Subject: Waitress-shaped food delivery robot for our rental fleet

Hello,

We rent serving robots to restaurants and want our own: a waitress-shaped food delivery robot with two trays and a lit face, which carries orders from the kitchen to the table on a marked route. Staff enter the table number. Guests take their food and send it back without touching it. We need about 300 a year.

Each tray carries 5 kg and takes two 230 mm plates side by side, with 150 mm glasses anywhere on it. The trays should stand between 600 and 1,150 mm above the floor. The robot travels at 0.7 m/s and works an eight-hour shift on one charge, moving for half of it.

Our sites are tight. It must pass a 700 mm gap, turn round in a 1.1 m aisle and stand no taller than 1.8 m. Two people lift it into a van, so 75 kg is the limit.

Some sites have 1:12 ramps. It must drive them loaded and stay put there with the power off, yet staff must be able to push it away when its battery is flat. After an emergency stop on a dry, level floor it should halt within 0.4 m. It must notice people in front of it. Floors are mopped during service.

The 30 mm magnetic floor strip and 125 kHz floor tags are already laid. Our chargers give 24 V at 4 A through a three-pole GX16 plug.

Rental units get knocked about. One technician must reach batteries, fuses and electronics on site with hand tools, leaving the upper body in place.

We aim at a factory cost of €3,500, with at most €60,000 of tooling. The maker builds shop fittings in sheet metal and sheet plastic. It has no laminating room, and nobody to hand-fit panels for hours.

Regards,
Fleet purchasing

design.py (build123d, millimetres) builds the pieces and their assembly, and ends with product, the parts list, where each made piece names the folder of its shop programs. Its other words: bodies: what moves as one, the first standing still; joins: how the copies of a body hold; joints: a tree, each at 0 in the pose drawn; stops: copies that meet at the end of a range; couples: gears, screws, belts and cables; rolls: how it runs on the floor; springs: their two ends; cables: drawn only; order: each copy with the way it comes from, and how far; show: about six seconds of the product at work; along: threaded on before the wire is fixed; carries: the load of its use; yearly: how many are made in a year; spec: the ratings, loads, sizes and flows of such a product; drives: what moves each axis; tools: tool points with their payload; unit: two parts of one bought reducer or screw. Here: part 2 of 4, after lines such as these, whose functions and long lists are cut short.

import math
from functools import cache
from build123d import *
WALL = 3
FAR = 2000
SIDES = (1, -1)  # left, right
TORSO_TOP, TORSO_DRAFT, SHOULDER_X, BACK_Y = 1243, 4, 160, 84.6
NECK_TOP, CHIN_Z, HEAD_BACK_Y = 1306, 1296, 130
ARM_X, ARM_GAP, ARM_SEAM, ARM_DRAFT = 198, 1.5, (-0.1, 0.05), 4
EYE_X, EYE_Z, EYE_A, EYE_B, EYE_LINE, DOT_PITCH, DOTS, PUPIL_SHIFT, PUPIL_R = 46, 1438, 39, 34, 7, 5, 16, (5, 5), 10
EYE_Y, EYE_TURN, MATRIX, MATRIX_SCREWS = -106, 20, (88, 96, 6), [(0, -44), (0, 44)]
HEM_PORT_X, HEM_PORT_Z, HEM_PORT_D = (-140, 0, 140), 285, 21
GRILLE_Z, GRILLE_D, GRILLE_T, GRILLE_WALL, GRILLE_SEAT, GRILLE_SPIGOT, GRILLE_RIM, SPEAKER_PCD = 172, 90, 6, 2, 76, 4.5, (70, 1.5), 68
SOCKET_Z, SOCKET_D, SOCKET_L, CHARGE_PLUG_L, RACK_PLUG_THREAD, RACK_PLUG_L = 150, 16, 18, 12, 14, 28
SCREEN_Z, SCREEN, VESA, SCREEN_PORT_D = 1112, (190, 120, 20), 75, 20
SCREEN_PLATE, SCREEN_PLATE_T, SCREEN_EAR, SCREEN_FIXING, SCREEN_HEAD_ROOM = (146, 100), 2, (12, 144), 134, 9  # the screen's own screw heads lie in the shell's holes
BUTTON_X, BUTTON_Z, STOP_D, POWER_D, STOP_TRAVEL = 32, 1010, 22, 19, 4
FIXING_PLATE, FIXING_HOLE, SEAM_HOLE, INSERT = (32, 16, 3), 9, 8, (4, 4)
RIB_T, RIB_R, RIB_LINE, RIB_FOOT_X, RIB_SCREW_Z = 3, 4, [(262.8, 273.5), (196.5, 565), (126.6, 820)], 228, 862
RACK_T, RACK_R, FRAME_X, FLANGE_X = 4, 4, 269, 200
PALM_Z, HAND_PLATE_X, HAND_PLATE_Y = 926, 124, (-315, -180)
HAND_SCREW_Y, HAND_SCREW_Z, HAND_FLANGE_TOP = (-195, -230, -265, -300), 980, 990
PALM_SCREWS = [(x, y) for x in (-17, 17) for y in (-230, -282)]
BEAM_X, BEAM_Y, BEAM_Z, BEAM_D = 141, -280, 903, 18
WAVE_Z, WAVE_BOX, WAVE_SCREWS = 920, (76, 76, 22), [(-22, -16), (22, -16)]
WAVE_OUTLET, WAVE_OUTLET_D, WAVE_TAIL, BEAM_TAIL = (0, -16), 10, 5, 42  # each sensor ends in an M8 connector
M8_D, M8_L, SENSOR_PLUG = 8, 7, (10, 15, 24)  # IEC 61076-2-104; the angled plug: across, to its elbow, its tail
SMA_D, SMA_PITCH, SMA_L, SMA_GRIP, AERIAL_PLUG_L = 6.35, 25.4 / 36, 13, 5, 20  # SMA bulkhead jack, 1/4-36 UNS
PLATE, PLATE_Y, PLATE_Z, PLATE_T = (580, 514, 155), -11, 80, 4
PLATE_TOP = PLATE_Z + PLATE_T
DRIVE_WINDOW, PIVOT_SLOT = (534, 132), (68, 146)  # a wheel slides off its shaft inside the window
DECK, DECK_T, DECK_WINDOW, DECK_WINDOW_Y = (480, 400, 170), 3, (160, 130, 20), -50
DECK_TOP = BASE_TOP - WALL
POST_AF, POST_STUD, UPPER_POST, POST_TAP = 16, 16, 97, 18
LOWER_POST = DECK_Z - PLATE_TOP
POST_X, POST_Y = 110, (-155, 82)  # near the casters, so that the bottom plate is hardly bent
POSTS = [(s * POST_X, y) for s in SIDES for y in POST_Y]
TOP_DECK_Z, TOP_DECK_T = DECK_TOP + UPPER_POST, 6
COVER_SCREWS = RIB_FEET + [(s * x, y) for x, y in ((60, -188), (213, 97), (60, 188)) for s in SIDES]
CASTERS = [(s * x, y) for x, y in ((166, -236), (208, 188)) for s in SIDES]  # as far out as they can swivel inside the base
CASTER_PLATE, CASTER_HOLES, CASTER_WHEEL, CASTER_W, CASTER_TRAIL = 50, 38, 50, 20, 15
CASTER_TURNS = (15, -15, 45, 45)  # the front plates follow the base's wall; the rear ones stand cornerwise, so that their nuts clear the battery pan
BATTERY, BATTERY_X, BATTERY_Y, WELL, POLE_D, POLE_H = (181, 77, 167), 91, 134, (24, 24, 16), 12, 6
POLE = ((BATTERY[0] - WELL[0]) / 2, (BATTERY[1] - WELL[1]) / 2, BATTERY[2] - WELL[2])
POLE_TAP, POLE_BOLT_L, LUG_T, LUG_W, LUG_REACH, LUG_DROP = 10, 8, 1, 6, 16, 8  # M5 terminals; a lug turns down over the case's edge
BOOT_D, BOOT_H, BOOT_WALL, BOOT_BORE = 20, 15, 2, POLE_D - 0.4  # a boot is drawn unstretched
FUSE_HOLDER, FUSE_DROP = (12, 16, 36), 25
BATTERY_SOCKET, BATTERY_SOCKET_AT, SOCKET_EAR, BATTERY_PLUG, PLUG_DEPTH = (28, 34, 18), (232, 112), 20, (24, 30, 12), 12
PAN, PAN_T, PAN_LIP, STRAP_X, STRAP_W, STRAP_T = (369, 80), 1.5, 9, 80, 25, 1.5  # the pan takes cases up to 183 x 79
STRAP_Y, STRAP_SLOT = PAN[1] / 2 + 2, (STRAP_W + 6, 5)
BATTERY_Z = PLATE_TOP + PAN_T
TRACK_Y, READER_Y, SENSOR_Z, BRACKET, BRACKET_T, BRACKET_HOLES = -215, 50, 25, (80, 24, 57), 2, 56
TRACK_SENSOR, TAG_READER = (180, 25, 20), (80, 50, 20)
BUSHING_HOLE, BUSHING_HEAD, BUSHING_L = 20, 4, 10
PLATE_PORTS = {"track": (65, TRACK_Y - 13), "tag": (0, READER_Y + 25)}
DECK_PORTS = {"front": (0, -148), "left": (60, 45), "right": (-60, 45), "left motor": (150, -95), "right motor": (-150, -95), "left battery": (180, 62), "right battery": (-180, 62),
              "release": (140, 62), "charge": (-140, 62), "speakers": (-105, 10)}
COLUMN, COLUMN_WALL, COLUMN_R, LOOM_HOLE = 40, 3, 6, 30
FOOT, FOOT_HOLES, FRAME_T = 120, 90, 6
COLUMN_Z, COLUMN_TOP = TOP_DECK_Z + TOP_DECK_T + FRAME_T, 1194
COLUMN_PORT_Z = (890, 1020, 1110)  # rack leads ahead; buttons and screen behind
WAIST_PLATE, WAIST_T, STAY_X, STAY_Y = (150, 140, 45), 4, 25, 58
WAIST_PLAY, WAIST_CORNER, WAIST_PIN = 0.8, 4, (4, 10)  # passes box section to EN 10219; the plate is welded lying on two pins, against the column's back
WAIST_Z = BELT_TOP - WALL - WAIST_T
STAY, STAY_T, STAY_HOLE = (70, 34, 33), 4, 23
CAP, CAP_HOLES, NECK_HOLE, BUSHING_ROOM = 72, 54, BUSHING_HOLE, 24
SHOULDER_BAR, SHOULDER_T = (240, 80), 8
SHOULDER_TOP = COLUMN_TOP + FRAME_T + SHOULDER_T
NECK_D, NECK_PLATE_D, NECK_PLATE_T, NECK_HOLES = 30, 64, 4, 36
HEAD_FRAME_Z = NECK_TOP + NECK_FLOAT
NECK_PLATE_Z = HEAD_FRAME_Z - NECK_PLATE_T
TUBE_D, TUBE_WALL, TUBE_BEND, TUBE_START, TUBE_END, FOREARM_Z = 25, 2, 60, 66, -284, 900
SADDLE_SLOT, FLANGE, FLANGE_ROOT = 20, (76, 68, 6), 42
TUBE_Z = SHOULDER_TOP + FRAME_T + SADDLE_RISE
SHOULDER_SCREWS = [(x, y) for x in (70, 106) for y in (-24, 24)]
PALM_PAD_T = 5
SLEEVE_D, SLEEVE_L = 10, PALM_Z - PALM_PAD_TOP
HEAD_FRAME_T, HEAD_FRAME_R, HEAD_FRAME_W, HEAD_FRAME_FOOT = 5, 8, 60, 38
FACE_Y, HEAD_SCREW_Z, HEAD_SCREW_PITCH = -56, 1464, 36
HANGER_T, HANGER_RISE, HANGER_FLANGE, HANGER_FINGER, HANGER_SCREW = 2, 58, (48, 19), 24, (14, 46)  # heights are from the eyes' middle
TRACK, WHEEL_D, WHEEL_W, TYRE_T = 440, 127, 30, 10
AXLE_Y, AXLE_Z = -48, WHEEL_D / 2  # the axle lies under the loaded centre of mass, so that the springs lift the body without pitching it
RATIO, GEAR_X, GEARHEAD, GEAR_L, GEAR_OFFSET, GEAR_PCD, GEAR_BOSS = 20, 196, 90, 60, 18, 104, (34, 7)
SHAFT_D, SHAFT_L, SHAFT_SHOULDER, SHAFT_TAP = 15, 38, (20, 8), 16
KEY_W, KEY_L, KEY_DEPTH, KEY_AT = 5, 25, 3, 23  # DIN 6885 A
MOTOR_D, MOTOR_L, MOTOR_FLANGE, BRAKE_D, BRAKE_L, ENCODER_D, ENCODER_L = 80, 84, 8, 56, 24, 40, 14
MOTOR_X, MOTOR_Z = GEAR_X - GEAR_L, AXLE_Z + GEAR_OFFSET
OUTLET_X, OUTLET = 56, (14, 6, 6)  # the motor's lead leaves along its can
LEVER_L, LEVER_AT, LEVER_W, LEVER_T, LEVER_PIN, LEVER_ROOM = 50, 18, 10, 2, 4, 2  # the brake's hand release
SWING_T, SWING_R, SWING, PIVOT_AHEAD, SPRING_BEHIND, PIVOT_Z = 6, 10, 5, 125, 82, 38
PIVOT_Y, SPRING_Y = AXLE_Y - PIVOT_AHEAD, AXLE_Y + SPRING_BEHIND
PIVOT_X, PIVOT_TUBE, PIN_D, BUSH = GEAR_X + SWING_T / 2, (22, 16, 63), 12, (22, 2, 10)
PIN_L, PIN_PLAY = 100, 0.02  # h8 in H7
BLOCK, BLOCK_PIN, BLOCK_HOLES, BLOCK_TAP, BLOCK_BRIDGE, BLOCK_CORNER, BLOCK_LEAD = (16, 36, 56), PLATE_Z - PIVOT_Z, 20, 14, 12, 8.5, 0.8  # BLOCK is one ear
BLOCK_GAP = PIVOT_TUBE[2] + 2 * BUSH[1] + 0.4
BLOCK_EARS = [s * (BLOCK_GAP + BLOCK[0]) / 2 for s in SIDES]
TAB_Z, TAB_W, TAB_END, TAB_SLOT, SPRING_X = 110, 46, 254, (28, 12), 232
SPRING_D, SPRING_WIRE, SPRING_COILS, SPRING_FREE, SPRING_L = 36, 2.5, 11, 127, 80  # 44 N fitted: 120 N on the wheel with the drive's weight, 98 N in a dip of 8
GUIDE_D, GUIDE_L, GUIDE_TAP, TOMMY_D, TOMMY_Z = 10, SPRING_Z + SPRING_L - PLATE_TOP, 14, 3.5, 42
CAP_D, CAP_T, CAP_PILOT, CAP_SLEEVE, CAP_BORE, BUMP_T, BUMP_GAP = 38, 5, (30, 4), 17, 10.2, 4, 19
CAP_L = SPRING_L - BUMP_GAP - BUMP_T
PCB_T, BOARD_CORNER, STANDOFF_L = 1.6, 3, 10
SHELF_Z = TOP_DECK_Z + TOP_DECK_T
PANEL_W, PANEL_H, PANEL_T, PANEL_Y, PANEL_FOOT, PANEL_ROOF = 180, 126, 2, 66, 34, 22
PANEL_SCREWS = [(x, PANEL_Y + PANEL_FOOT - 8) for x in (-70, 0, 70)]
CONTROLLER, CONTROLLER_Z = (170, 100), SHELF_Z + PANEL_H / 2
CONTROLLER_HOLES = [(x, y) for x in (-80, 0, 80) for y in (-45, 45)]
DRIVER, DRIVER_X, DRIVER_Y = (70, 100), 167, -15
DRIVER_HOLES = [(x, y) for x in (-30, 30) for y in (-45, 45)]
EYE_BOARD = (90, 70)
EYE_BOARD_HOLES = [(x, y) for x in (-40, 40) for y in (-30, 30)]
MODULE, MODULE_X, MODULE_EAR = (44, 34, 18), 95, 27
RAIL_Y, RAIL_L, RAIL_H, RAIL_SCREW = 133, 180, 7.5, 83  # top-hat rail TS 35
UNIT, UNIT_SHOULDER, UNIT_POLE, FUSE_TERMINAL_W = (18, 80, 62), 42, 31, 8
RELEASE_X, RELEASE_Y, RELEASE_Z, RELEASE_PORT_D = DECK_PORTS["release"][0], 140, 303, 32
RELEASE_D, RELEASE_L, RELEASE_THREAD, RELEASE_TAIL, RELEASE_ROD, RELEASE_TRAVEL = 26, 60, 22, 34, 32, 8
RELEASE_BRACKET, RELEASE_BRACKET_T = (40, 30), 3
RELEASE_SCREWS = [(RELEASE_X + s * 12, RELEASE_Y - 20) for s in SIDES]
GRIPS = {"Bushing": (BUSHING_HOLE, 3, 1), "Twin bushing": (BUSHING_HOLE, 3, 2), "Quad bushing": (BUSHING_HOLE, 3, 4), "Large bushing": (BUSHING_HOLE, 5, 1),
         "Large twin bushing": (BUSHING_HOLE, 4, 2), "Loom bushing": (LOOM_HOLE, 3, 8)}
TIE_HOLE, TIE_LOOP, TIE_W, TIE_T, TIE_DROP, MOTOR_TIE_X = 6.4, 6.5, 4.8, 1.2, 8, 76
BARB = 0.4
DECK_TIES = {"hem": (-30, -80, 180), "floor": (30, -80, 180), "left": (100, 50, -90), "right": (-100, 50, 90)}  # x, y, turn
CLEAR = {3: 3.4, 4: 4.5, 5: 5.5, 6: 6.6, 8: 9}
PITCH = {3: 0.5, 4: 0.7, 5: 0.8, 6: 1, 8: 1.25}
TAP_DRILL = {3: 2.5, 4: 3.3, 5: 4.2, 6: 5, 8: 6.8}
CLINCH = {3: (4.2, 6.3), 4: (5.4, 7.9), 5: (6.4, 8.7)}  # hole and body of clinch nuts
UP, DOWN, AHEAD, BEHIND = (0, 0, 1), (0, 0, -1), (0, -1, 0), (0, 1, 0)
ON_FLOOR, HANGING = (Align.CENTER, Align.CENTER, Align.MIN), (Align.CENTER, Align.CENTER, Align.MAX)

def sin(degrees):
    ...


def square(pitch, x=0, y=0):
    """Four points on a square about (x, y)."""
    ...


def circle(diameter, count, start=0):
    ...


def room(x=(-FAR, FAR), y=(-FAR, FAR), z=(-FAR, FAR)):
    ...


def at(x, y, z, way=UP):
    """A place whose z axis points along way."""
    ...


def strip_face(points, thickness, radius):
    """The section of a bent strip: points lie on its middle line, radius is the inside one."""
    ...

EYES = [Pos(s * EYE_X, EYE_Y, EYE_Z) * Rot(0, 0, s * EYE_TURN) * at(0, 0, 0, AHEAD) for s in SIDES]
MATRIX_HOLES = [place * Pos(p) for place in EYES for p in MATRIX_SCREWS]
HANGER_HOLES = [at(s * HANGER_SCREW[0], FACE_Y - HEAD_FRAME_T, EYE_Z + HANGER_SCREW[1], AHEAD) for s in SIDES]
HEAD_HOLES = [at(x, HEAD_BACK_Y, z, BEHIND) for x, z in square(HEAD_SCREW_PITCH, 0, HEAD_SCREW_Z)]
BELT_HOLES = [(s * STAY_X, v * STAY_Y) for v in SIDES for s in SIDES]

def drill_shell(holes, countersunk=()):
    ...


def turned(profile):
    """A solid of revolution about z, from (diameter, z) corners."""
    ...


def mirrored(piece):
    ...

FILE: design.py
def make_left_hand_plate():
    """Lies on the palm: a flange turned up for the side frame, and an ear turned down for the beam sensor."""
    front, back = HAND_PLATE_Y
    middle, edge, ear = PALM_Z + RACK_T / 2, FRAME_X - RACK_T - RACK_R, 2 * BEAM_X - HAND_PLATE_X
    ear_y, root = BEAM_Y + RACK_T / 2, BEAM_Y + 2 * RACK_T + RACK_R
    with BuildPart() as part:
        with BuildSketch(Plane.XY.offset(PALM_Z)) as outline:
            Polygon((HAND_PLATE_X, root), (ear + RACK_T, root), (ear + RACK_T, front), (edge, front), (edge, back), (HAND_PLATE_X, back), align=None)
            fillet(outline.vertices().group_by(Axis.Y)[-1].sort_by(Axis.X)[0], 60)
            fillet(outline.vertices().group_by(Axis.Y)[0].sort_by(Axis.X)[0], 20)
        extrude(amount=RACK_T)
        extrude(Plane.YZ.offset(HAND_PLATE_X) * strip_face([(root, middle), (ear_y, middle), (ear_y, BEAM_Z - 16)], RACK_T, RACK_R), ear - HAND_PLATE_X, dir=(1, 0, 0))
        fillet(part.edges().filter_by(Axis.Y).group_by(Axis.Z)[0], 10)
        flange = strip_face([(edge - 5, middle), (FRAME_X - RACK_T / 2, middle), (FRAME_X - RACK_T / 2, HAND_FLANGE_TOP)], RACK_T, RACK_R)
        extrude(Plane.XZ.offset(-back) * flange, back - front, dir=AHEAD)
        drill_shell([(at(FRAME_X, y, HAND_SCREW_Z, (1, 0, 0)), CLEAR[4]) for y in HAND_SCREW_Y] + [(at(ARM_X + x, y, PALM_Z), CLEAR[5]) for x, y in PALM_SCREWS])
        drill_shell([(at(BEAM_X, BEAM_Y, BEAM_Z, AHEAD), BEAM_D + 0.5)])
    return part.part


def make_right_hand_plate():
    return mirrored(make_left_hand_plate())


def ring_profile(outside, bore, length, edge=0.3):
    return [(bore, 0.3), (bore + 0.6, 0), (outside - 2 * edge, 0), (outside, edge), (outside, length - edge), (outside - 2 * edge, length), (bore + 0.6, length), (bore, length - 0.3)]


def make_palm_sleeve():  # takes the rack's load past the shell
    with BuildPart() as part:
        add(turned(ring_profile(SLEEVE_D, CLEAR[5], SLEEVE_L)))
    return part.part


# ---------------------------------------------------------------- chassis
def holes(points, diameter):
    """Round holes in the sketch at hand."""
    add([Pos(p) * Face(Wire.make_circle(diameter / 2)) for p in points], mode=Mode.SUBTRACT)


CASTER_PLACES = [Pos(x, y, PLATE_Z) * Rot(0, 0, turn) for (x, y), turn in zip(CASTERS, CASTER_TURNS)]
CASTER_SCREWS = [tuple((place * Pos(p)).position)[:2] for place in CASTER_PLACES for p in square(CASTER_HOLES)]
BLOCK_SCREWS = [(s * PIVOT_X + x, PIVOT_Y + v * BLOCK_HOLES / 2) for s in SIDES for x in BLOCK_EARS for v in SIDES]
GUIDES = [(s * SPRING_X, SPRING_Y) for s in SIDES]
BRACKETS = [Pos(0, TRACK_Y, PLATE_Z), Pos(0, READER_Y, PLATE_Z) * Rot(0, 0, 180)]
BRACKET_SCREWS = [tuple((place * Pos(s * BRACKET_HOLES / 2, BRACKET[1] - 8)).position)[:2] for place in BRACKETS for s in SIDES]
DRIVER_SCREWS = [(s * DRIVER_X + x, DRIVER_Y + y) for s in SIDES for x, y in DRIVER_HOLES]
MODULE_SCREWS = [(s * MODULE_X, v * MODULE_EAR) for s in SIDES for v in SIDES]
RAIL_SCREWS = [(s * RAIL_SCREW, RAIL_Y) for s in SIDES]
SOCKET_SCREWS = [(s * BATTERY_SOCKET_AT[0] + u * SOCKET_EAR, BATTERY_SOCKET_AT[1]) for s in SIDES for u in SIDES]


def make_bottom_plate():
    with BuildPart() as part:
        with BuildSketch(mode=Mode.PRIVATE) as window:
            Rectangle(*DRIVE_WINDOW)
            with Locations((PIVOT_X, 0), (-PIVOT_X, 0)):
                Rectangle(*PIVOT_SLOT, align=(Align.CENTER, Align.MAX))
            fillet(window.vertices(), 5)
        with BuildSketch():
            with Locations((0, PLATE_Y)):
                RectangleRounded(*PLATE)
            with Locations((0, AXLE_Y)):
                add(window.sketch, mode=Mode.SUBTRACT)
            with Locations(*[(s * STRAP_X, BATTERY_Y + v * (STRAP_Y + STRAP_SLOT[1] / 2)) for s in SIDES for v in SIDES]):
                SlotOverall(*STRAP_SLOT, mode=Mode.SUBTRACT)
            holes(POSTS, CLEAR[8])
            holes(BLOCK_SCREWS + GUIDES, CLEAR[6])
            holes(PLATE_PORTS.values(), BUSHING_HOLE)
            holes(CASTER_SCREWS, CLINCH[5][0])
            holes(BRACKET_SCREWS, 4)
            holes(SOCKET_SCREWS, 3)
        extrude(amount=PLATE_T)
    return part.part


def make_middle_deck():
    with BuildPart() as part:
        with BuildSketch():
            RectangleRounded(*DECK)
            with Locations((0, DECK_WINDOW_Y)):
                RectangleRounded(*DECK_WINDOW, mode=Mode.SUBTRACT)
            holes(POSTS, CLEAR[8])
            holes(DECK_PORTS.values(), BUSHING_HOLE)
            holes(DRIVER_SCREWS, CLINCH[3][0])
            holes(COVER_SCREWS + RAIL_SCREWS + RELEASE_SCREWS, CLINCH[4][0])
        extrude(amount=DECK_T)
    return part.part


def make_top_deck():
    with BuildPart() as part:
        with BuildSketch():
            with Locations((0, sum(POST_Y) / 2)):
                RectangleRounded(2 * POST_X + 36, POST_Y[1] - POST_Y[0] + 36, 18)
            holes(POSTS, CLEAR[8])
            holes(square(FOOT_HOLES), 6)
            holes(PANEL_SCREWS, 4)
            holes(MODULE_SCREWS, 3)
            holes([tie[:2] for tie in DECK_TIES.values()], TIE_HOLE)
            holes([(0, 0)], LOOM_HOLE)
        extrude(amount=TOP_DECK_T)
    return part.part


CONTROLLER_PLACE = at(0, PANEL_Y + STANDOFF_L, CONTROLLER_Z, BEHIND)


def make_controller_panel():
    """Holds the controller upright behind the service cover, under a roof."""
    y, low, high = PANEL_Y + PANEL_T / 2, SHELF_Z + PANEL_T / 2, SHELF_Z + PANEL_H - PANEL_T / 2
    with BuildPart() as part:
        extrude(Plane.YZ * strip_face([(PANEL_Y + PANEL_FOOT, low), (y, low), (y, high), (PANEL_Y + PANEL_ROOF, high)], PANEL_T, PANEL_T), PANEL_W / 2, both=True)
        drill_shell([(CONTROLLER_PLACE * Pos(u, v, -STANDOFF_L), CLINCH[3][0]) for u, v in CONTROLLER_HOLES] + [(at(u, v, SHELF_Z), CLEAR[4]) for u, v in PANEL_SCREWS])
    return part.part


RELEASE_PLACE = at(RELEASE_X, RELEASE_Y, RELEASE_Z, BEHIND)


def make_release_bracket():
    """Holds the brake release on the middle deck, so that the skirt's back comes off over its knob."""
    (width, reach), half = RELEASE_BRACKET, RELEASE_BRACKET_T / 2
    line = [(RELEASE_Y - reach, DECK_TOP + half), (RELEASE_Y - half, DECK_TOP + half), (RELEASE_Y - half, RELEASE_Z + width / 2)]
    with BuildPart() as part:
        extrude(Plane.YZ.offset(RELEASE_X) * strip_face(line, RELEASE_BRACKET_T, RELEASE_BRACKET_T), width / 2, both=True)
        fillet(part.edges().filter_by(Axis.Y).group_by(Axis.Z)[-1], 8)
        drill_shell([(RELEASE_PLACE, RELEASE_THREAD + 0.5)] + [(at(x, y, DECK_TOP), CLEAR[4]) for x, y in RELEASE_SCREWS])
    return part.part


def blind_thread(size, depth):
    """A tapped hole below z = 0, with the drill's run-out and point."""
    core, floor = TAP_DRILL[size], -depth - 3 * PITCH[size]
    return turned([(0, 0), (size, 0), (size, -depth), (core, -depth), (core, floor), (0, floor - 0.3 * core)])


def hexagon_post(length):
    """Hexagon bar for a spanner, chamfered and tapped M8 at the top."""
    with BuildPart() as part:
        with BuildSketch():
            RegularPolygon(POST_AF / 2, 6, major_radius=False)
        extrude(amount=length)
        add(turned([(0, 0), (POST_AF - 1, 0), (POST_AF + 5, 3), (POST_AF + 5, length - 3), (POST_AF - 1, length), (0, length)]), mode=Mode.INTERSECT)
        with Locations((0, 0, length)):
            add(blind_thread(8, POST_TAP), mode=Mode.SUBTRACT)
    return part.part


def make_lower_post():
    with BuildPart() as part:
        add(hexagon_post(LOWER_POST))
        with Locations(at(0, 0, 0, DOWN)):
            add(blind_thread(8, POST_TAP), mode=Mode.SUBTRACT)
    return part.part


STUD_RELIEF = (6, 3)


def make_upper_post():
    """Its M8 stud goes through the middle deck into the lower post."""
    with BuildPart() as part:
        add(hexagon_post(UPPER_POST))
        add(turned([(0, 0), (STUD_RELIEF[0], 0), (STUD_RELIEF[0], -STUD_RELIEF[1]), (8, -STUD_RELIEF[1]), (8, 1 - POST_STUD), (6, -POST_STUD), (0, -POST_STUD)]))
    return part.part


def make_battery_pan():
    half_x, half_y = ((size + PAN_T) / 2 for size in PAN)
    with BuildPart() as part:
        for plane, half, length in ((Plane.XZ, half_x, half_y), (Plane.YZ, half_y, half_x)):
            channel = strip_face([(-half, PAN_LIP), (-half, PAN_T / 2), (half, PAN_T / 2), (half, PAN_LIP)], PAN_T, PAN_T)
            extrude(plane * channel, length - 4 * PAN_T, both=True)
    return part.part


SENSOR_SCREW_DROP = PLATE_Z - SENSOR_Z - TRACK_SENSOR[2] / 2


def make_sensor_bracket():
    """Aluminium, so that it leaves the field alone; its slots set the sensor's height."""
    width, reach, drop = BRACKET
    with BuildPart() as part:
        extrude(Plane.YZ * strip_face([(reach, -BRACKET_T / 2), (BRACKET_T / 2, -BRACKET_T / 2), (BRACKET_T / 2, -drop)], BRACKET_T, BRACKET_T), width / 2, both=True)
        with Locations(*[(s * BRACKET_HOLES / 2, reach - 8) for s in SIDES]):
            Hole(CLEAR[4] / 2)
        with BuildSketch(Plane.XZ):
            with Locations(*[(s * BRACKET_HOLES / 4, -SENSOR_SCREW_DROP) for s in SIDES]):
                SlotCenterToCenter(8, CLEAR[4], rotation=90)
        extrude(amount=2 * BRACKET_T, both=True, mode=Mode.SUBTRACT)
    return part.part


# ---------------------------------------------------------------- column and arm frames
COLUMN_PORTS = [at(0, way[1] * COLUMN / 2, z, way) for z, way in zip(COLUMN_PORT_Z, (AHEAD, BEHIND, BEHIND))]
WAIST_PINS = [at(s * COLUMN / 2, 0, WAIST_Z - WAIST_PIN[0] / 2, (s, 0, 0)) for s in SIDES]
RIB_HEADS = [at(s * COLUMN / 2, SEAM_HOLE, RIB_SCREW_Z, (s, 0, 0)) for s in SIDES]


def make_column():
    with BuildPart() as part:
        with BuildSketch():
            RectangleRounded(COLUMN, COLUMN, COLUMN_R)
            RectangleRounded(COLUMN - 2 * COLUMN_WALL, COLUMN - 2 * COLUMN_WALL, COLUMN_R - COLUMN_WALL, mode=Mode.SUBTRACT)
        extrude(amount=COLUMN_TOP - COLUMN_Z)
        drill_shell([(Pos(0, 0, -COLUMN_Z) * place, BUSHING_HOLE) for place in COLUMN_PORTS])
        drill_shell([(Pos(0, 0, -COLUMN_Z) * place, 4) for place in WAIST_PINS + RIB_HEADS])
    return part.part


def make_column_foot():
    with BuildPart() as part:
        with BuildSketch():
            RectangleRounded(FOOT, FOOT, 12)
            holes(square(FOOT_HOLES), CLEAR[6])
            holes([(0, 0)], LOOM_HOLE)
        extrude(amount=FRAME_T)
    return part.part


def make_waist_plate():
    with BuildPart() as part:
        with BuildSketch():
            RectangleRounded(*WAIST_PLATE)
            with Locations((0, -WAIST_PLAY / 2)):
                RectangleRounded(COLUMN + WAIST_PLAY, COLUMN + WAIST_PLAY, WAIST_CORNER, mode=Mode.SUBTRACT)
            holes(BELT_HOLES, 4)
        extrude(amount=WAIST_T)
    return part.part


def make_column_cap():
    with BuildPart() as part:
        with BuildSketch():
            RectangleRounded(CAP, CAP, 8)
            holes(square(CAP_HOLES), 6)
            holes([(0, 0)], NECK_HOLE)
        extrude(amount=FRAME_T)
    return part.part


def make_shoulder_bar():
    with BuildPart() as part:
        with BuildSketch() as outline:
            Rectangle(*SHOULDER_BAR)
            Rectangle(STAY[0], STAY_Y + 10, align=(Align.CENTER, Align.MIN))
            fillet(outline.vertices(), 8)
            holes(square(CAP_HOLES), CLEAR[6])
            holes([(s * x, y) for s in SIDES for x, y in SHOULDER_SCREWS], 6)
            holes(BELT_HOLES[:2], 4)
            holes([(0, 0)], BUSHING_ROOM)
        extrude(amount=SHOULDER_T)
    return part.part


def make_neck_tube():
    with BuildPart() as part:
        with BuildSketch():
            Circle(NECK_D / 2)
            Circle(NECK_D / 2 - TUBE_WALL, mode=Mode.SUBTRACT)
        extrude(amount=NECK_PLATE_Z - SHOULDER_TOP)
    return part.part


def make_neck_plate():
    with BuildPart() as part:
        with BuildSketch():
            Circle(NECK_PLATE_D / 2)
            holes(square(NECK_HOLES), 4)
            holes([(0, 0)], NECK_HOLE)
        extrude(amount=NECK_PLATE_T)
    return part.part


def make_back_stay():
    """Angle between the frame and the torso's flat back, which lies on y = 0."""
    width, reach, height = STAY
    with BuildPart() as part:
        extrude(Plane.YZ * strip_face([(-reach, STAY_T / 2), (-STAY_T / 2, STAY_T / 2), (-STAY_T / 2, height)], STAY_T, STAY_T), width / 2, both=True)
        with Locations(*[(s * STAY_X, STAY_Y + WALL - BACK_Y) for s in SIDES]):
            Hole(CLEAR[4] / 2)
        with Locations(*[at(s * STAY_X, 0, STAY_HOLE, BEHIND) for s in SIDES]):
            Hole(2)
    return part.part


def make_screen_plate():
    """Carries the screen; its ears stand out above and below, so that it is screwed to the torso from outside."""
    with BuildPart() as part:
        with BuildSketch():
            Rectangle(*SCREEN_PLATE)
            with Locations(*[(s * SCREEN_FIXING / 2, 0) for s in SIDES]):
                RectangleRounded(*SCREEN_EAR, 4)
            holes(square(VESA), CLEAR[4])
            holes(square(SCREEN_FIXING), CLEAR[3])
            holes([(0, 0)], SCREEN_PORT_D)
        extrude(amount=SCREEN_PLATE_T)
    return part.part


def make_left_arm_tube():
    with BuildPart() as part:
        with BuildLine() as path:
            FilletPolyline((TUBE_START, 0, TUBE_Z), (ARM_X, 0, TUBE_Z), (ARM_X, 0, TUBE_Z - 100), radius=TUBE_BEND)
            FilletPolyline((ARM_X, 0, TUBE_Z - 100), (ARM_X, 0, FOREARM_Z), (ARM_X, TUBE_END, FOREARM_Z), radius=TUBE_BEND)
        with BuildSketch(Plane((TUBE_START, 0, TUBE_Z), z_dir=(1, 0, 0))):
            Circle(TUBE_D / 2)
            Circle(TUBE_D / 2 - TUBE_WALL, mode=Mode.SUBTRACT)
        sweep(path=path.wire())
    return part.part


def make_right_arm_tube():
    return mirrored(make_left_arm_tube())


def make_shoulder_flange():
    """The arm tube is welded into its slot."""
    with BuildPart() as part:
        with BuildSketch():
            with Locations((FLANGE_ROOT, 0)):
                RectangleRounded(*FLANGE, align=(Align.MIN, Align.CENTER))
            with Locations((TUBE_START - FLANGE[2], 0)):
                RectangleRounded(100, SADDLE_SLOT, FLANGE[2], align=(Align.MIN, Align.CENTER), mode=Mode.SUBTRACT)
            holes(SHOULDER_SCREWS, CLEAR[6])
        extrude(amount=FRAME_T)
    return part.part


def make_palm_pad():
    """Welded on the arm tube's end, and tapped for the hand plate."""
    with BuildPart() as part:
        with BuildSketch():
            with Locations((0, TUBE_END - 8)):
                RectangleRounded(50, 72, 6, align=(Align.CENTER, Align.MIN))
            with Locations((0, TUBE_END - 2)):
                RectangleRounded(SADDLE_SLOT, 100, 2, align=(Align.CENTER, Align.MIN), mode=Mode.SUBTRACT)
            holes(PALM_SCREWS, 5)
        extrude(amount=PALM_PAD_T)
    return part.part


def make_head_frame():
    """A strip that stands on the neck plate: its front carries the eyes, its back the head."""
    half, floor = HEAD_FRAME_T / 2, HEAD_FRAME_Z + HEAD_FRAME_T / 2
    back, low, top = HEAD_BACK_Y - WALL - half, EYE_Z - EYE_BOARD[1] / 2 - 2, EYE_Z + EYE_BOARD[1] / 2 + 2
    line = [(FACE_Y - half, EYE_Z + HANGER_SCREW[1] + 8), (FACE_Y - half, low - 16), (-HEAD_FRAME_FOOT, floor), (HEAD_FRAME_FOOT, floor),
            (back, HEAD_SCREW_Z - HEAD_SCREW_PITCH / 2 - 16), (back, HEAD_SCREW_Z + HEAD_SCREW_PITCH / 2 + 8)]
    with BuildPart() as part:
        extrude(Plane.YZ * strip_face(line, HEAD_FRAME_T, HEAD_FRAME_R), HEAD_FRAME_W / 2, both=True)
        with BuildSketch(Plane.XZ.offset(-FACE_Y)):
            with Locations((0, EYE_Z)):
                RectangleRounded(EYE_BOARD[0] + 4, top - low, 6)
        extrude(amount=HEAD_FRAME_T)
        drill_shell([(at(x, FACE_Y, EYE_Z + z, AHEAD), CLINCH[3][0]) for x, z in EYE_BOARD_HOLES])
        drill_shell([(place, 4) for place in HEAD_HOLES + HANGER_HOLES])
        drill_shell([(at(0, 0, HEAD_FRAME_Z), NECK_HOLE)] + [(at(x, y, HEAD_FRAME_Z), CLEAR[4]) for x, y in square(NECK_HOLES)])
    return part.part


def make_eye_hanger():
    """Reaches over the eye board; each of its two fingers carries an LED matrix."""
    (width, drop), half = HANGER_FLANGE, HANGER_T / 2
    top, back, front, flat = EYE_Z + HANGER_RISE, FACE_Y - HEAD_FRAME_T - half, -MATRIX[2] - half, 4 * HANGER_T
    side = [(width / 2, back - flat), *[tuple((EYES[0] * Pos(u * HANGER_FINGER / 2, 0, front - flat)).position)[:2] for u in SIDES]]
    with BuildPart() as part:
        with BuildSketch(Plane.XY.offset(top)):
            Polygon(*side[::-1], *[(-x, y) for x, y in side], align=None)
        extrude(amount=half, both=True)
        extrude(Plane.YZ * strip_face([(back - flat, top), (back, top), (back, top - drop)], HANGER_T, HANGER_T), width / 2, both=True)
        finger = Plane.YZ * strip_face([(HANGER_RISE, front - flat), (HANGER_RISE, front), (-MATRIX[1] / 2 - 2, front)], HANGER_T, HANGER_T)
        for place in EYES:
            extrude(place * finger, HANGER_FINGER / 2, both=True)
        drill_shell([(place, 3) for place in MATRIX_HOLES] + [(place, CLEAR[4]) for place in HANGER_HOLES])
    return part.part


# ---------------------------------------------------------------- drive
# Round pieces lie along z, which points out along the axle; their +x is up.
GEAR_HOLES = [(GEAR_OFFSET + u, v) for u, v in circle(GEAR_PCD, 4, 45)]


def make_left_swing_arm():
    """About the axle, on the gearhead's face. Its nose hangs under the bottom plate; the tab behind stands over it, and carries the spring."""
    half, pivot, ear = GEARHEAD / 2 + 2, PIVOT_Z - AXLE_Z, 17
    tab, root = TAB_Z - AXLE_Z + SWING_T / 2, TAB_Z - AXLE_Z + SWING_T + SWING_R + 3
    near, far, low, crest = SPRING_BEHIND - TAB_W / 2, SPRING_BEHIND + TAB_W / 2, GEAR_OFFSET - half, root + 26
    with BuildPart() as part:
        with BuildSketch(Plane.YZ) as outline:
            Polygon((-PIVOT_AHEAD - ear, pivot - ear - 1), (half, low), (half, root + 4), (near, root + 4), (near, root), (far, root), (far, crest - 8), (half - 12, crest),
                    (-half, GEAR_OFFSET + half), (-half - 8, pivot + 2 * ear), (-PIVOT_AHEAD - ear, pivot + ear - 1), align=None)
            fillet(outline.vertices().group_by(Axis.X)[0], 13)
            fillet([v for v in outline.vertices() if -half - 9 < v.X < half + 1 or v.Y > root + 5], 4)
            holes([(-PIVOT_AHEAD, pivot)], PIVOT_TUBE[0] + 0.3)
            holes([(0, 0)], GEAR_BOSS[0] + 0.3)
            holes([(v, u) for u, v in GEAR_HOLES], 6)
        extrude(amount=SWING_T)
        extrude(Plane.XZ.offset(-near) * strip_face([(SWING_T / 2, root), (SWING_T / 2, tab), (TAB_END - GEAR_X, tab)], SWING_T, SWING_R), TAB_W, dir=BEHIND)
        with BuildSketch(Plane.XY.offset(tab)):
            with Locations((SPRING_X - GEAR_X, SPRING_BEHIND)):
                SlotOverall(*TAB_SLOT, rotation=90)
        extrude(amount=SWING_T, both=True, mode=Mode.SUBTRACT)
    return part.part


def make_right_swing_arm():
    return mirrored(make_left_swing_arm())


def make_pivot_tube():
    with BuildPart() as part:
        add(turned(ring_profile(*PIVOT_TUBE, 0.5)))
    return part.part


def make_pivot_block():
    """A fork in one piece, both ears reamed in line. It hangs by its foot, z = 0, under the bottom plate."""
    ear, length, height = BLOCK
    with BuildPart() as part:
        with BuildSketch(Plane.XZ) as outline:
            Rectangle(BLOCK_GAP + 2 * ear, height, align=(Align.CENTER, Align.MIN))
            with Locations((0, BLOCK_BRIDGE)):
                Rectangle(BLOCK_GAP, height, align=(Align.CENTER, Align.MIN), mode=Mode.SUBTRACT)
            fillet(outline.vertices().group_by(Axis.Y)[1], BLOCK_CORNER)
            fillet(outline.vertices().group_by(Axis.Y)[-1], 3)
        extrude(amount=length / 2, both=True)
        with Locations(*[at(s * (BLOCK_GAP / 2 + ear), 0, BLOCK_PIN, (s, 0, 0)) for s in SIDES]):
            CounterSinkHole(PIN_D / 2, PIN_D / 2 + BLOCK_LEAD, 2 * ear, counter_sink_angle=90)
        with Locations(*[at(x, v * BLOCK_HOLES / 2, 0, DOWN) for x in BLOCK_EARS for v in SIDES]):
            add(blind_thread(6, BLOCK_TAP), mode=Mode.SUBTRACT)
        with Locations(*[(x, 0, BLOCK_PIN) for x in BLOCK_EARS]):
            Cylinder(2.5, height, align=ON_FLOOR, mode=Mode.SUBTRACT)
    return part.part


def make_spring_guide():
    """Tapped M6 at both ends; a pin in the cross hole holds it against its screws."""
    with BuildPart() as part:
        Cylinder(GUIDE_D / 2, GUIDE_L, align=ON_FLOOR)
        chamfer(part.edges().filter_by(GeomType.CIRCLE), 0.5)
        with Locations(at(0, 0, GUIDE_L), at(0, 0, 0, DOWN)):
            add(blind_thread(6, GUIDE_TAP), mode=Mode.SUBTRACT)
        with Locations(at(0, 0, TOMMY_Z, BEHIND)):
            Hole(TOMMY_D / 2)
    return part.part


def make_spring_cap():
    """Seats and centres the spring; its sleeve ends the wheel's upward travel."""
    pilot, step = CAP_PILOT
    with BuildPart() as part:
        add(turned([(CLEAR[6], 0), (CLEAR[6], CAP_T), (CAP_D - 1, CAP_T), (CAP_D, CAP_T - 0.5), (CAP_D, 0), (pilot, 0), (pilot, -step), (CAP_SLEEVE, -step),
                    (CAP_SLEEVE, 0.5 - CAP_L), (CAP_SLEEVE - 1, -CAP_L), (CAP_BORE, -CAP_L), (CAP_BORE, 0)]))
    return part.part


def make_drive_spring():
    with BuildPart() as part:
        with BuildSketch():
            Circle(SPRING_D / 2)
            Circle(SPRING_D / 2 - SPRING_WIRE, mode=Mode.SUBTRACT)
        extrude(amount=SPRING_L)
    return part.part

# ---------------------------------------------------------------- boards
def bare_board(size, points):
    with BuildPart() as part:
        with BuildSketch():
            RectangleRounded(*size, BOARD_CORNER)
            holes(points, 3.2)
        extrude(amount=PCB_T)
    return part.part


def make_controller_board():
    return bare_board(CONTROLLER, CONTROLLER_HOLES)


def make_driver_board():
    return bare_board(DRIVER, DRIVER_HOLES)


def make_eye_board():
    return bare_board(EYE_BOARD, EYE_BOARD_HOLES)


# ---------------------------------------------------------------- bought units
def solid_of(*profiles):
    with BuildPart() as part:
        for profile in profiles:
            add(turned(profile))
    return part.part


def sleeve(outside, bore, start, end):
    return [(bore, start), (outside, start), (outside, end), (bore, end)]


def gear_square(start, length):
    with BuildPart() as part:
        with BuildSketch(Plane.XY.offset(start)):
            with Locations((GEAR_OFFSET, 0)):
                RectangleRounded(GEARHEAD, GEARHEAD, 6)
            holes(GEAR_HOLES, CLEAR[6])
        extrude(amount=length)
    return part.part


def make_gearhead():  # z = 0 is its face; its gears are left out
    with BuildPart() as part:
        add(gear_square(-GEAR_L, GEAR_L))
        Cylinder(GEAR_BOSS[0] / 2, GEAR_BOSS[1], align=ON_FLOOR)
        add(turned([(0, -21), (46, -21), (46, -10.9), (SHAFT_SHOULDER[0] + 0.1, -10.9), (SHAFT_SHOULDER[0] + 0.1, GEAR_BOSS[1]), (0, GEAR_BOSS[1])]), mode=Mode.SUBTRACT)
        with Locations((GEAR_OFFSET, 0, -20)):
            Cylinder(4.05, GEAR_L, align=HANGING, mode=Mode.SUBTRACT)
    return part.part


def make_gear_shaft():
    journal, shoulder = SHAFT_SHOULDER
    with BuildPart() as part:
        add(turned([(0, -20.9), (44, -20.9), (44, -11), (journal, -11), (journal, shoulder), (SHAFT_D, shoulder), (SHAFT_D, SHAFT_L - 0.5), (SHAFT_D - 1, SHAFT_L), (0, SHAFT_L)]))
        with Locations((0, 0, SHAFT_L)):
            add(blind_thread(6, SHAFT_TAP), mode=Mode.SUBTRACT)
        with BuildSketch(Plane.YZ.offset(SHAFT_D / 2 - KEY_DEPTH)):
            with Locations((0, KEY_AT)):
                SlotOverall(KEY_L, KEY_W, rotation=90)
        extrude(amount=KEY_W, mode=Mode.SUBTRACT)
    return part.part


def make_motor():  # about its own axis, z = 0 on the gearhead's back
    tail = -MOTOR_FLANGE - MOTOR_L
    with BuildPart() as part:
        add(Pos(-GEAR_OFFSET, 0, 0) * gear_square(-MOTOR_FLANGE, MOTOR_FLANGE))
        add(turned([(0, -MOTOR_FLANGE), (MOTOR_D, -MOTOR_FLANGE), (MOTOR_D, tail + 3), (MOTOR_D - 6, tail), (0, tail)]))
        with Locations((MOTOR_D / 2, 0, OUTLET_X - MOTOR_X)):
            Box(2 * OUTLET[2], OUTLET[1], OUTLET[0])
        add(turned([(0, 0), (8.1, 0), (8.1, -9.9), (47, -9.9), (47, tail + 9.9), (8.1, tail + 9.9), (8.1, tail), (0, tail)]), mode=Mode.SUBTRACT)
    return part.part


def make_armature():
    tail = -MOTOR_FLANGE - MOTOR_L
    return solid_of([(0, GEAR_L - 21), (8, GEAR_L - 21), (8, -10), (46, -10), (46, tail + 10), (8, tail + 10), (8, tail - BRAKE_L - 8), (0, tail - BRAKE_L - 8)])


def make_motor_brake():  # its lug, along +x, seats the release cable's sheath; springs, disc and coil are left out
    with BuildPart() as part:
        with BuildSketch():
            SlotCenterPoint((LEVER_L / 2, 0), (LEVER_L, 0), LEVER_W)
            holes([(0, 0)], BRAKE_D - 2)
            holes([(LEVER_L, 0)], 4)
        extrude(amount=-3)
        add(turned([(8.2, 0), (BRAKE_D, 0), (BRAKE_D, 1 - BRAKE_L), (BRAKE_D - 2, -BRAKE_L), (8.2, -BRAKE_L)]))
        with Locations(*[at(0, v * (BRAKE_D / 2 - 1), -LEVER_AT, (0, v, 0)) for v in SIDES]):
            Cylinder(LEVER_PIN, 1 + LEVER_ROOM - 0.4, align=ON_FLOOR)
            Cylinder(LEVER_PIN / 2, 2 + LEVER_ROOM + LEVER_T, align=ON_FLOOR)
    return part.part


def make_brake_lever():
    """The brake's hand release: a stirrup on two pins, which draws the armature plate off the disc."""
    inner = BRAKE_D / 2 + LEVER_ROOM
    with BuildPart() as part:
        with BuildSketch():
            SlotCenterPoint((LEVER_L / 2, 0), (LEVER_L, 0), LEVER_W)
            holes([(LEVER_L, 0)], 2)
        extrude(amount=LEVER_T / 2, both=True)
        Cylinder(inner + LEVER_T, LEVER_W)
        Hole(inner)
        add(room(x=(-FAR, -LEVER_W / 2)), mode=Mode.SUBTRACT)
        with Locations(at(0, 0, 0, BEHIND)):
            Hole(LEVER_PIN / 2 + 0.05)
    return part.part


def make_brake_release():  # z = 0 lies on its bracket; its lock and switch are left out
    front = RELEASE_ROD + 10 + RELEASE_TRAVEL
    with BuildPart() as part:
        add(turned([(0, -RELEASE_TAIL), (RELEASE_THREAD - 2, -RELEASE_TAIL), (RELEASE_THREAD - 2, -12), (RELEASE_THREAD, -12), (RELEASE_THREAD, 0), (RELEASE_D, 0), (RELEASE_D, RELEASE_L - 1),
                    (RELEASE_D - 2, RELEASE_L), (8.1, RELEASE_L), (8.1, front), (14.1, front), (14.1, RELEASE_ROD), (0, RELEASE_ROD)]))
        with Locations(*[(x, y, RELEASE_ROD) for x, y in lanes("Large twin bushing")]):
            Cylinder(1, RELEASE_ROD + RELEASE_TAIL, align=HANGING, mode=Mode.SUBTRACT)
    return part.part


def make_release_knob():
    collar = RELEASE_ROD + 10
    return solid_of([(0, RELEASE_ROD), (14, RELEASE_ROD), (14, collar), (8, collar), (8, RELEASE_L + 1), (12, RELEASE_L + 1), (12, RELEASE_L + 14), (RELEASE_D, RELEASE_L + 18),
                     (RELEASE_D, RELEASE_L + 24), (RELEASE_D - 4, RELEASE_L + 26), (0, RELEASE_L + 26)])


def make_encoder():
    return solid_of([(9, 0), (ENCODER_D, 0), (ENCODER_D, 2 - ENCODER_L), (ENCODER_D - 4, -ENCODER_L), (0, -ENCODER_L), (0, -9), (9, -9)])


def make_wheel_hub():  # z = 0 is the tread's middle
    rim, half = WHEEL_D - 2 * TYRE_T, WHEEL_W / 2
    seat = GEAR_X + SHAFT_SHOULDER[1] - TRACK / 2
    with BuildPart() as part:
        add(turned([(SHAFT_D, seat + 0.5), (SHAFT_D + 1, seat), (32, seat), (34, -4), (rim - 16, -4), (rim - 12, -half), (rim, -half), (rim, half), (rim - 12, half), (rim - 16, 4), (34, 4),
                    (32, half), (SHAFT_D, half)]))
        add(room((0, SHAFT_D / 2 + 2.3), (-KEY_W / 2, KEY_W / 2)), mode=Mode.SUBTRACT)
        with Locations(*circle(64, 5)):
            Hole(8)
    return part.part


def make_tyre():
    with BuildPart() as part:
        add(turned(sleeve(WHEEL_D, WHEEL_D - 2 * TYRE_T, -WHEEL_W / 2, WHEEL_W / 2)))
        fillet(part.edges().filter_by(GeomType.CIRCLE).group_by(SortBy.RADIUS)[-1], 4)
    return part.part


def make_key():
    with BuildPart() as part:
        with BuildSketch():
            SlotOverall(KEY_L, KEY_W, rotation=90)
        extrude(amount=KEY_W)
    return part.part


def make_pivot_pin():
    with BuildPart() as part:
        Cylinder((PIN_D - PIN_PLAY) / 2, PIN_L, align=ON_FLOOR)
        chamfer(part.edges().filter_by(GeomType.CIRCLE), 1)
    return part.part


def make_pivot_bush():
    (flange, thick, length), outside, bore = BUSH, PIVOT_TUBE[1] + 0.04, PIN_D + 0.06  # s7 in H7
    return solid_of([(bore, thick), (flange, thick), (flange, 0), (outside, 0), (outside, -length), (bore, -length)])


def make_caster_plate():  # z = 0 is its top
    with BuildPart() as part:
        with BuildSketch():
            RectangleRounded(CASTER_PLATE, CASTER_PLATE, 6)
            holes(square(CASTER_HOLES), CLEAR[5])
        extrude(amount=-2)
        add(turned([(0, -2), (36, -2), (36, -7), (10, -7), (10, -11.2), (16, -11.2), (16, -13), (0, -13)]))
    return part.part


CASTER_AXLE = (0, CASTER_TRAIL, CASTER_WHEEL / 2 - PLATE_Z)


def make_caster_fork():
    _, trail, drop = CASTER_AXLE
    with BuildPart() as part:
        with BuildSketch(Plane.YZ) as cheek:
            Polygon((-14, -9), (trail, -9), (trail + 7, drop - 7), (trail - 9, drop - 7), align=None)
            fillet(cheek.vertices().group_by(Axis.Y)[0], 5)
        extrude(amount=CASTER_W / 2 + 2.5, both=True)
        add(room(x=(-CASTER_W / 2 - 0.2, CASTER_W / 2 + 0.2)), mode=Mode.SUBTRACT)
        add(turned(sleeve(38, 10.1, -11.1, -7.1)))
        with Locations(at(*CASTER_AXLE, (1, 0, 0))):
            Cylinder(3, CASTER_W + 8)
    return part.part


def make_caster_wheel():
    with BuildPart() as part:
        add(turned(sleeve(CASTER_WHEEL, 6.1, -CASTER_W / 2, CASTER_W / 2)))
        fillet(part.edges().filter_by(GeomType.CIRCLE).group_by(SortBy.RADIUS)[-1], 7)
    return part.part


def make_battery():  # 12 V 22 Ah case, 167 to its lid, with its M5 poles sunk in corner wells
    with BuildPart() as part:
        Box(*BATTERY, align=ON_FLOOR)
        fillet(part.edges().filter_by(Axis.Z), 4)
        with Locations(*[(s * POLE[0], *POLE[1:]) for s in SIDES]):
            Box(*WELL, align=ON_FLOOR, mode=Mode.SUBTRACT)
            Cylinder(POLE_D / 2, POLE_H, align=ON_FLOOR)
            with Locations((0, 0, POLE_H)):
                Cylinder(2.5, POLE_TAP, align=HANGING, mode=Mode.SUBTRACT)
    return part.part


def make_pole_lug():  # about its pole's foot; its crimped barrel hangs beside the case, along +x
    with BuildPart() as part:
        with BuildSketch(Plane.XY.offset(POLE_H)):
            Circle(POLE_D / 2 - 1)
            SlotCenterPoint((LUG_REACH / 2, 0), (LUG_REACH, 0), LUG_W)
            holes([(0, 0)], 5.3)
        extrude(amount=LUG_T)
        with Locations((LUG_REACH, 0, -LUG_DROP)):
            Cylinder(LUG_W / 2, LUG_DROP + POLE_H, align=ON_FLOOR)
    return part.part


def make_pole_bolt():  # with its captive washers
    with BuildPart() as part:
        add(turned([(0, -POLE_BOLT_L), (5, -POLE_BOLT_L), (5, 0), (10, 0), (10, 1), (9, 1), (9, 2), (0, 2)]))
        with BuildSketch(Plane.XY.offset(2)):
            RegularPolygon(4, 6, major_radius=False)
        extrude(amount=3.5)
    return part.part


def make_pole_boot():
    """Covers pole and bolt; its hood covers the lug."""
    edge, channel, end = WELL[0] / 2, LUG_W / 2 + 0.2, LUG_REACH + LUG_W / 2 + 0.2
    with BuildPart() as part:
        add(turned([(0, 0), (BOOT_D, 0), (BOOT_D, BOOT_H - BOOT_WALL), (BOOT_D - 2 * BOOT_WALL, BOOT_H), (0, BOOT_H)]))
        add(room((0, end + BOOT_WALL), (-channel - BOOT_WALL, channel + BOOT_WALL), (-LUG_DROP, POLE_H + 2 * BOOT_WALL)))
        add([room(x=(-FAR, edge + 0.5), z=(-FAR, 0)), room((0, end), (-channel, channel), (-FAR, POLE_H + BOOT_WALL))], mode=Mode.SUBTRACT)
        Cylinder(BOOT_BORE / 2, BOOT_H - BOOT_WALL, align=ON_FLOOR, mode=Mode.SUBTRACT)
    return part.part


def make_main_fuse():  # about the plus pole's foot, under its lug
    with BuildPart() as part:
        with Locations(((WELL[0] + FUSE_HOLDER[0]) / 2, 0, -FUSE_DROP)):
            Box(*FUSE_HOLDER, align=HANGING)
        fillet(part.edges().filter_by(Axis.Z).group_by(Axis.X)[-1], 3)
    return part.part


def make_battery_plug():  # about its socket's foot; its contacts are left out
    width, length, height = BATTERY_PLUG
    with BuildPart() as part:
        with BuildSketch(Plane.XZ.offset(PLUG_DEPTH - BATTERY_SOCKET[1] / 2)) as outline:
            with Locations((0, BATTERY_SOCKET[2] / 2)):
                Rectangle(width, height)
            chamfer(outline.vertices().group_by(Axis.X)[0], 3)
        extrude(amount=-length)
        with BuildSketch(Plane.YZ):  # the latch's barb
            with Locations(((BATTERY_SOCKET[1] - PLUG_DEPTH) / 2, (BATTERY_SOCKET[2] + height) / 2)):
                Polygon((-3, 0), (0, 0), (0, BARB), align=None)
        extrude(amount=3, both=True)
    return part.part


def make_battery_socket():
    with BuildPart() as part:
        Box(*BATTERY_SOCKET, align=ON_FLOOR)
        with BuildSketch():
            SlotCenterToCenter(2 * SOCKET_EAR, 10)
            holes([(s * SOCKET_EAR, 0) for s in SIDES], CLEAR[3])
        extrude(amount=2)
        add(make_battery_plug(), mode=Mode.SUBTRACT)
    return part.part


def make_battery_strap():
    """Round one battery and under the bottom plate, with its buckle behind."""
    side = [(STRAP_Y, PLATE_Z), (STRAP_Y, PLATE_TOP + PAN_LIP), (BATTERY[1] / 2, BATTERY_Z + BATTERY[2])]
    loop = side + [(-y, z) for y, z in side[::-1]]
    with BuildPart() as part:
        with BuildSketch(Plane.YZ):
            Polygon(*loop, align=None)
            offset(amount=STRAP_T)
            with Locations((STRAP_Y, BATTERY_Z + 110)):
                RectangleRounded(14, 36, 3)
            Polygon(*loop, align=None, mode=Mode.SUBTRACT)
        extrude(amount=STRAP_W / 2, both=True)
    return part.part


def make_eye_matrix():  # z = 0 is its face
    with BuildPart() as part:
        with BuildSketch():
            RectangleRounded(*MATRIX[:2], 4)
            holes(MATRIX_SCREWS, CLEAR[3])
        extrude(amount=-MATRIX[2])
    return part.part


def lit_dots(outside, inside=None):  # of a matrix's dots, only those that are lit are drawn
    grid = [(k - (DOTS - 1) / 2) * DOT_PITCH for k in range(DOTS)]
    within = lambda x, y, oval: oval and math.hypot(x / oval[0], y / oval[1]) < 1
    with BuildPart() as part:
        with BuildSketch():
            with Locations(*[(x, y) for x in grid for y in grid if within(x, y, outside) and not within(x, y, inside)]):
                Rectangle(DOT_PITCH + 0.2, DOT_PITCH + 0.2)
        extrude(amount=0.6)
    return part.part


def floor_sensor(size):
    """Its back lies on y = 0, with two M4 holes."""
    with BuildPart() as part:
        Box(*size, align=(Align.CENTER, Align.MAX, Align.CENTER))
        fillet(part.edges().filter_by(Axis.Z), 3)
        with Locations(*[at(s * BRACKET_HOLES / 4, 0, 0, BEHIND) for s in SIDES]):
            Cylinder(2, 8, align=HANGING, mode=Mode.SUBTRACT)
    return part.part


def make_hem_sensor():
    return solid_of([(0, 2), (15, 2), (16, 3), (22, 3), (25, 1.5), (25, 0), (HEM_PORT_D - 0.2, 0), (HEM_PORT_D - 0.2, -10), (16, -12), (16, -18), (0, -18)])


def make_beam_sensor():
    return solid_of([(0, 8), (18, 8), (19, 10), (23, 10), (26, 8), (26, 0), (BEAM_D, 0), (BEAM_D, -36), (12, -BEAM_TAIL), (M8_D, -BEAM_TAIL), (M8_D, -BEAM_TAIL - M8_L),
                     (0, -BEAM_TAIL - M8_L)])


def make_sensor_plug():  # z = 0 is its coupling nut's face; the lead leaves along +x
    across, elbow, tail = SENSOR_PLUG
    with BuildPart() as part:
        add(turned([(0, M8_L + 0.5), (M8_D, M8_L + 0.5), (M8_D, 0), (across, 0), (across, elbow + across / 2 - 1), (across - 2, elbow + across / 2), (0, elbow + across / 2)]))
        with Locations(at(0, 0, elbow, (1, 0, 0))):
            Cone(across / 2 - 1.5, across / 2 - 2, tail, align=ON_FLOOR)
    return part.part


def make_wave_sensor():
    with BuildPart() as part:
        with BuildSketch():
            RectangleRounded(*WAVE_BOX[:2], 5)
        extrude(amount=WAVE_BOX[2])
        chamfer(part.faces().sort_by(Axis.Z)[-1].edges(), 1.5)
        with Locations(*WAVE_SCREWS):
            Cylinder(2, 8, align=ON_FLOOR, mode=Mode.SUBTRACT)
        with Locations(WAVE_OUTLET):
            Cylinder(WAVE_OUTLET_D / 2, WAVE_TAIL, align=HANGING)
            Cylinder(M8_D / 2, WAVE_TAIL + M8_L, align=HANGING)
    return part.part


def make_wave_ring():
    return solid_of(sleeve(42, 31, 0, 1))


AERIAL_OUT, AERIAL_ROD = 17, 78


def make_aerial():  # its SMA jack lies along z; the rod hangs along -x
    with BuildPart() as part:
        add(turned([(0, -SMA_L), (SMA_D, -SMA_L), (SMA_D, 0), (12, 0), (12, AERIAL_OUT), (0, AERIAL_OUT)]))
        with Locations((0, 0, AERIAL_OUT)):
            Sphere(7)
        with Locations(at(0, 0, AERIAL_OUT, (-1, 0, 0))):
            Cone(6.3, 5.5, AERIAL_ROD, align=ON_FLOOR)
    return part.part


def make_aerial_plug():
    return solid_of([(0, SMA_GRIP + 0.5), (SMA_D, SMA_GRIP + 0.5), (SMA_D, 0), (9, 0), (9, 9), (5.5, 10), (5.5, AERIAL_PLUG_L), (0, AERIAL_PLUG_L)])


def make_aerial_tip():
    return solid_of([(0, 0), (11, 0), (8, 27), (5, 29), (0, 29)])


def make_speaker_grille():
    """A perforated cap with a raised rim; its spigot centres in the base cover, and carries the speaker on four bosses."""
    field, face = GRILLE_RIM[0], GRILLE_T - GRILLE_RIM[1]
    under, seat = face - GRILLE_WALL, GRILLE_SEAT - 0.2
    with BuildPart() as part:
        add(turned([(0, 0), (GRILLE_D, 0), (GRILLE_D - 0.2, GRILLE_T - 1), (GRILLE_D - 2, GRILLE_T), (field + 4, GRILLE_T), (field, face), (0, face)]))
        Cone(GRILLE_D / 2 - GRILLE_WALL, GRILLE_D / 2 - GRILLE_WALL - 0.1, under, align=ON_FLOOR, mode=Mode.SUBTRACT)
        with BuildSketch(Plane.XY.offset(under)):
            Circle(seat / 2)
            Circle(seat / 2 - GRILLE_WALL, mode=Mode.SUBTRACT)
            with Locations(*circle(SPEAKER_PCD, 4, 45)):
                Circle(3)
        extrude(amount=-under - GRILLE_SPIGOT, taper=1)
        with BuildSketch(Plane.XY.offset(under)):
            with Locations((0, 0), *[p for k in range(1, 5) for p in circle(13.5 * k, 6 * k)]):
                Circle(2)
        extrude(amount=GRILLE_WALL, mode=Mode.SUBTRACT)
        with BuildSketch(Plane.XY.offset(-GRILLE_SPIGOT)):
            with Locations(*circle(SPEAKER_PCD, 4, 45)):
                Circle(1.15)
        extrude(amount=under + GRILLE_SPIGOT, taper=0.6, mode=Mode.SUBTRACT)
    return part.part


def make_speaker():
    with BuildPart() as part:
        add(turned([(0, -10), (20, -10), (56, 0), (84, 0), (84, -1.5), (58, -1.5), (40, -15), (45, -15), (45, -28), (0, -28)]))
        with Locations(*circle(SPEAKER_PCD, 4, 45)):
            Hole(CLEAR[3] / 2)
    return part.part


DISPLAY = (154, 86)


def make_screen():  # VESA 75 holes in its back
    with BuildPart() as part:
        with BuildSketch():
            RectangleRounded(*SCREEN[:2], 8)
        extrude(amount=SCREEN[2])
        chamfer(part.faces().sort_by(Axis.Z)[-1].edges(), 3)
        with Locations((0, 0, SCREEN[2])):
            Box(*DISPLAY, 3, align=HANGING, mode=Mode.SUBTRACT)
        with Locations(*square(VESA)):
            Cylinder(2, 8, align=ON_FLOOR, mode=Mode.SUBTRACT)
    return part.part


def make_display():
    with BuildPart() as part:
        Box(*DISPLAY, 2, align=ON_FLOOR)
    return part.part


def make_stop_body():
    return solid_of([(0, -32), (STOP_D - 2, -32), (STOP_D - 2, -16), (STOP_D, -16), (STOP_D, 0), (30, 0), (30, 8), (14.1, 8), (14.1, 4.1), (17, 4.1), (17, -2), (0, -2)])


def make_stop_head():
    return solid_of([(0, 2), (16.8, 2), (16.8, 4), (14, 4), (14, 8 + STOP_TRAVEL), (40, 8 + STOP_TRAVEL), (40, 18), (34, 22), (18, 24), (0, 24.5)])


def make_power_button():
    return solid_of([(0, 1.5), (14, 1.5), (14, 2), (20, 2), (23, 0.8), (23, 0), (POWER_D, 0), (POWER_D, -16), (16, -16), (16, -30), (0, -30)])


def make_charge_socket():
    return solid_of([(0, -6), (12.5, -6), (12.5, 5), (16, 5), (16, 2), (20, 2), (20, 0), (SOCKET_D, 0), (SOCKET_D, -12), (12, -12), (12, -SOCKET_L), (0, -SOCKET_L)])


def make_charge_plug():  # latches on the socket's back
    return solid_of([(0, 0), (12, 0), (12, 5), (15, 5), (15, -CHARGE_PLUG_L), (0, -CHARGE_PLUG_L)])


def make_rack_socket():
    return solid_of([(0, 10), (RACK_PLUG_THREAD, 10), (RACK_PLUG_THREAD, 2), (20, 2), (20, 0), (SOCKET_D, 0), (SOCKET_D, -12), (12, -12), (12, -SOCKET_L), (0, -SOCKET_L)])


def make_rack_plug():
    return solid_of([(0, 10.5), (RACK_PLUG_THREAD, 10.5), (RACK_PLUG_THREAD, 2), (19, 2), (19, 14), (16, 15), (13, RACK_PLUG_L), (0, RACK_PLUG_L)])


def make_module():
    with BuildPart() as part:
        Box(*MODULE, align=ON_FLOOR)
        fillet(part.edges().filter_by(Axis.Z), 3)
        with BuildSketch():
            SlotCenterToCenter(2 * MODULE_EAR, 10)
            holes([(MODULE_EAR, 0), (-MODULE_EAR, 0)], CLEAR[3])
        extrude(amount=2)
    return part.part


def make_rail():
    with BuildPart() as part:
        hat = [(-17.5, RAIL_H - 0.5), (-13, RAIL_H - 0.5), (-13, 0.5), (13, 0.5), (13, RAIL_H - 0.5), (17.5, RAIL_H - 0.5)]
        extrude(Plane.YZ * strip_face(hat, 1, 0.5), RAIL_L / 2, both=True)
        with Locations((RAIL_SCREW, 0), (-RAIL_SCREW, 0)):
            Hole(CLEAR[4] / 2)
    return part.part


def rail_unit(height, width=UNIT[0], lever=False):
    """One module, hooked under both lips of the rail, whose top is z = 0."""
    length = UNIT[1]
    with BuildPart() as part:
        with Locations((0, 0, -4)):
            Box(width, length, UNIT_SHOULDER + 4, align=ON_FLOOR)
        Box(width, 44, height, align=ON_FLOOR)
        add([room(y=(-17.5, 17.5), z=(-1, 0)), room(y=(-16.8, 16.8), z=(-5, 0))], mode=Mode.SUBTRACT)
        if lever:
            with Locations((0, 6, height)):
                Box(12, 7, 6, align=ON_FLOOR)
    return part.part


def lanes(kind):
    """Where a bushing's leads lie."""
    _, diameter, count = GRIPS[kind]
    return circle((diameter + 1) / sin(180 / count), count, 45 * (count == 4)) if count > 1 else [(0, 0)]


def make_bushing(kind):
    """Opens to take leads that have their plugs on; its hole squeezes it shut on them."""
    hole, diameter, _ = GRIPS[kind]
    with BuildPart() as part:
        add(turned([(0, BUSHING_HEAD), (hole, BUSHING_HEAD), (hole + 3, 1.5), (hole + 3, 0), (hole + 0.6, 0), (hole + 0.6, -BUSHING_L), (0, -BUSHING_L)]))
        with Locations(*lanes(kind)):
            Hole(diameter / 2)
    return part.part
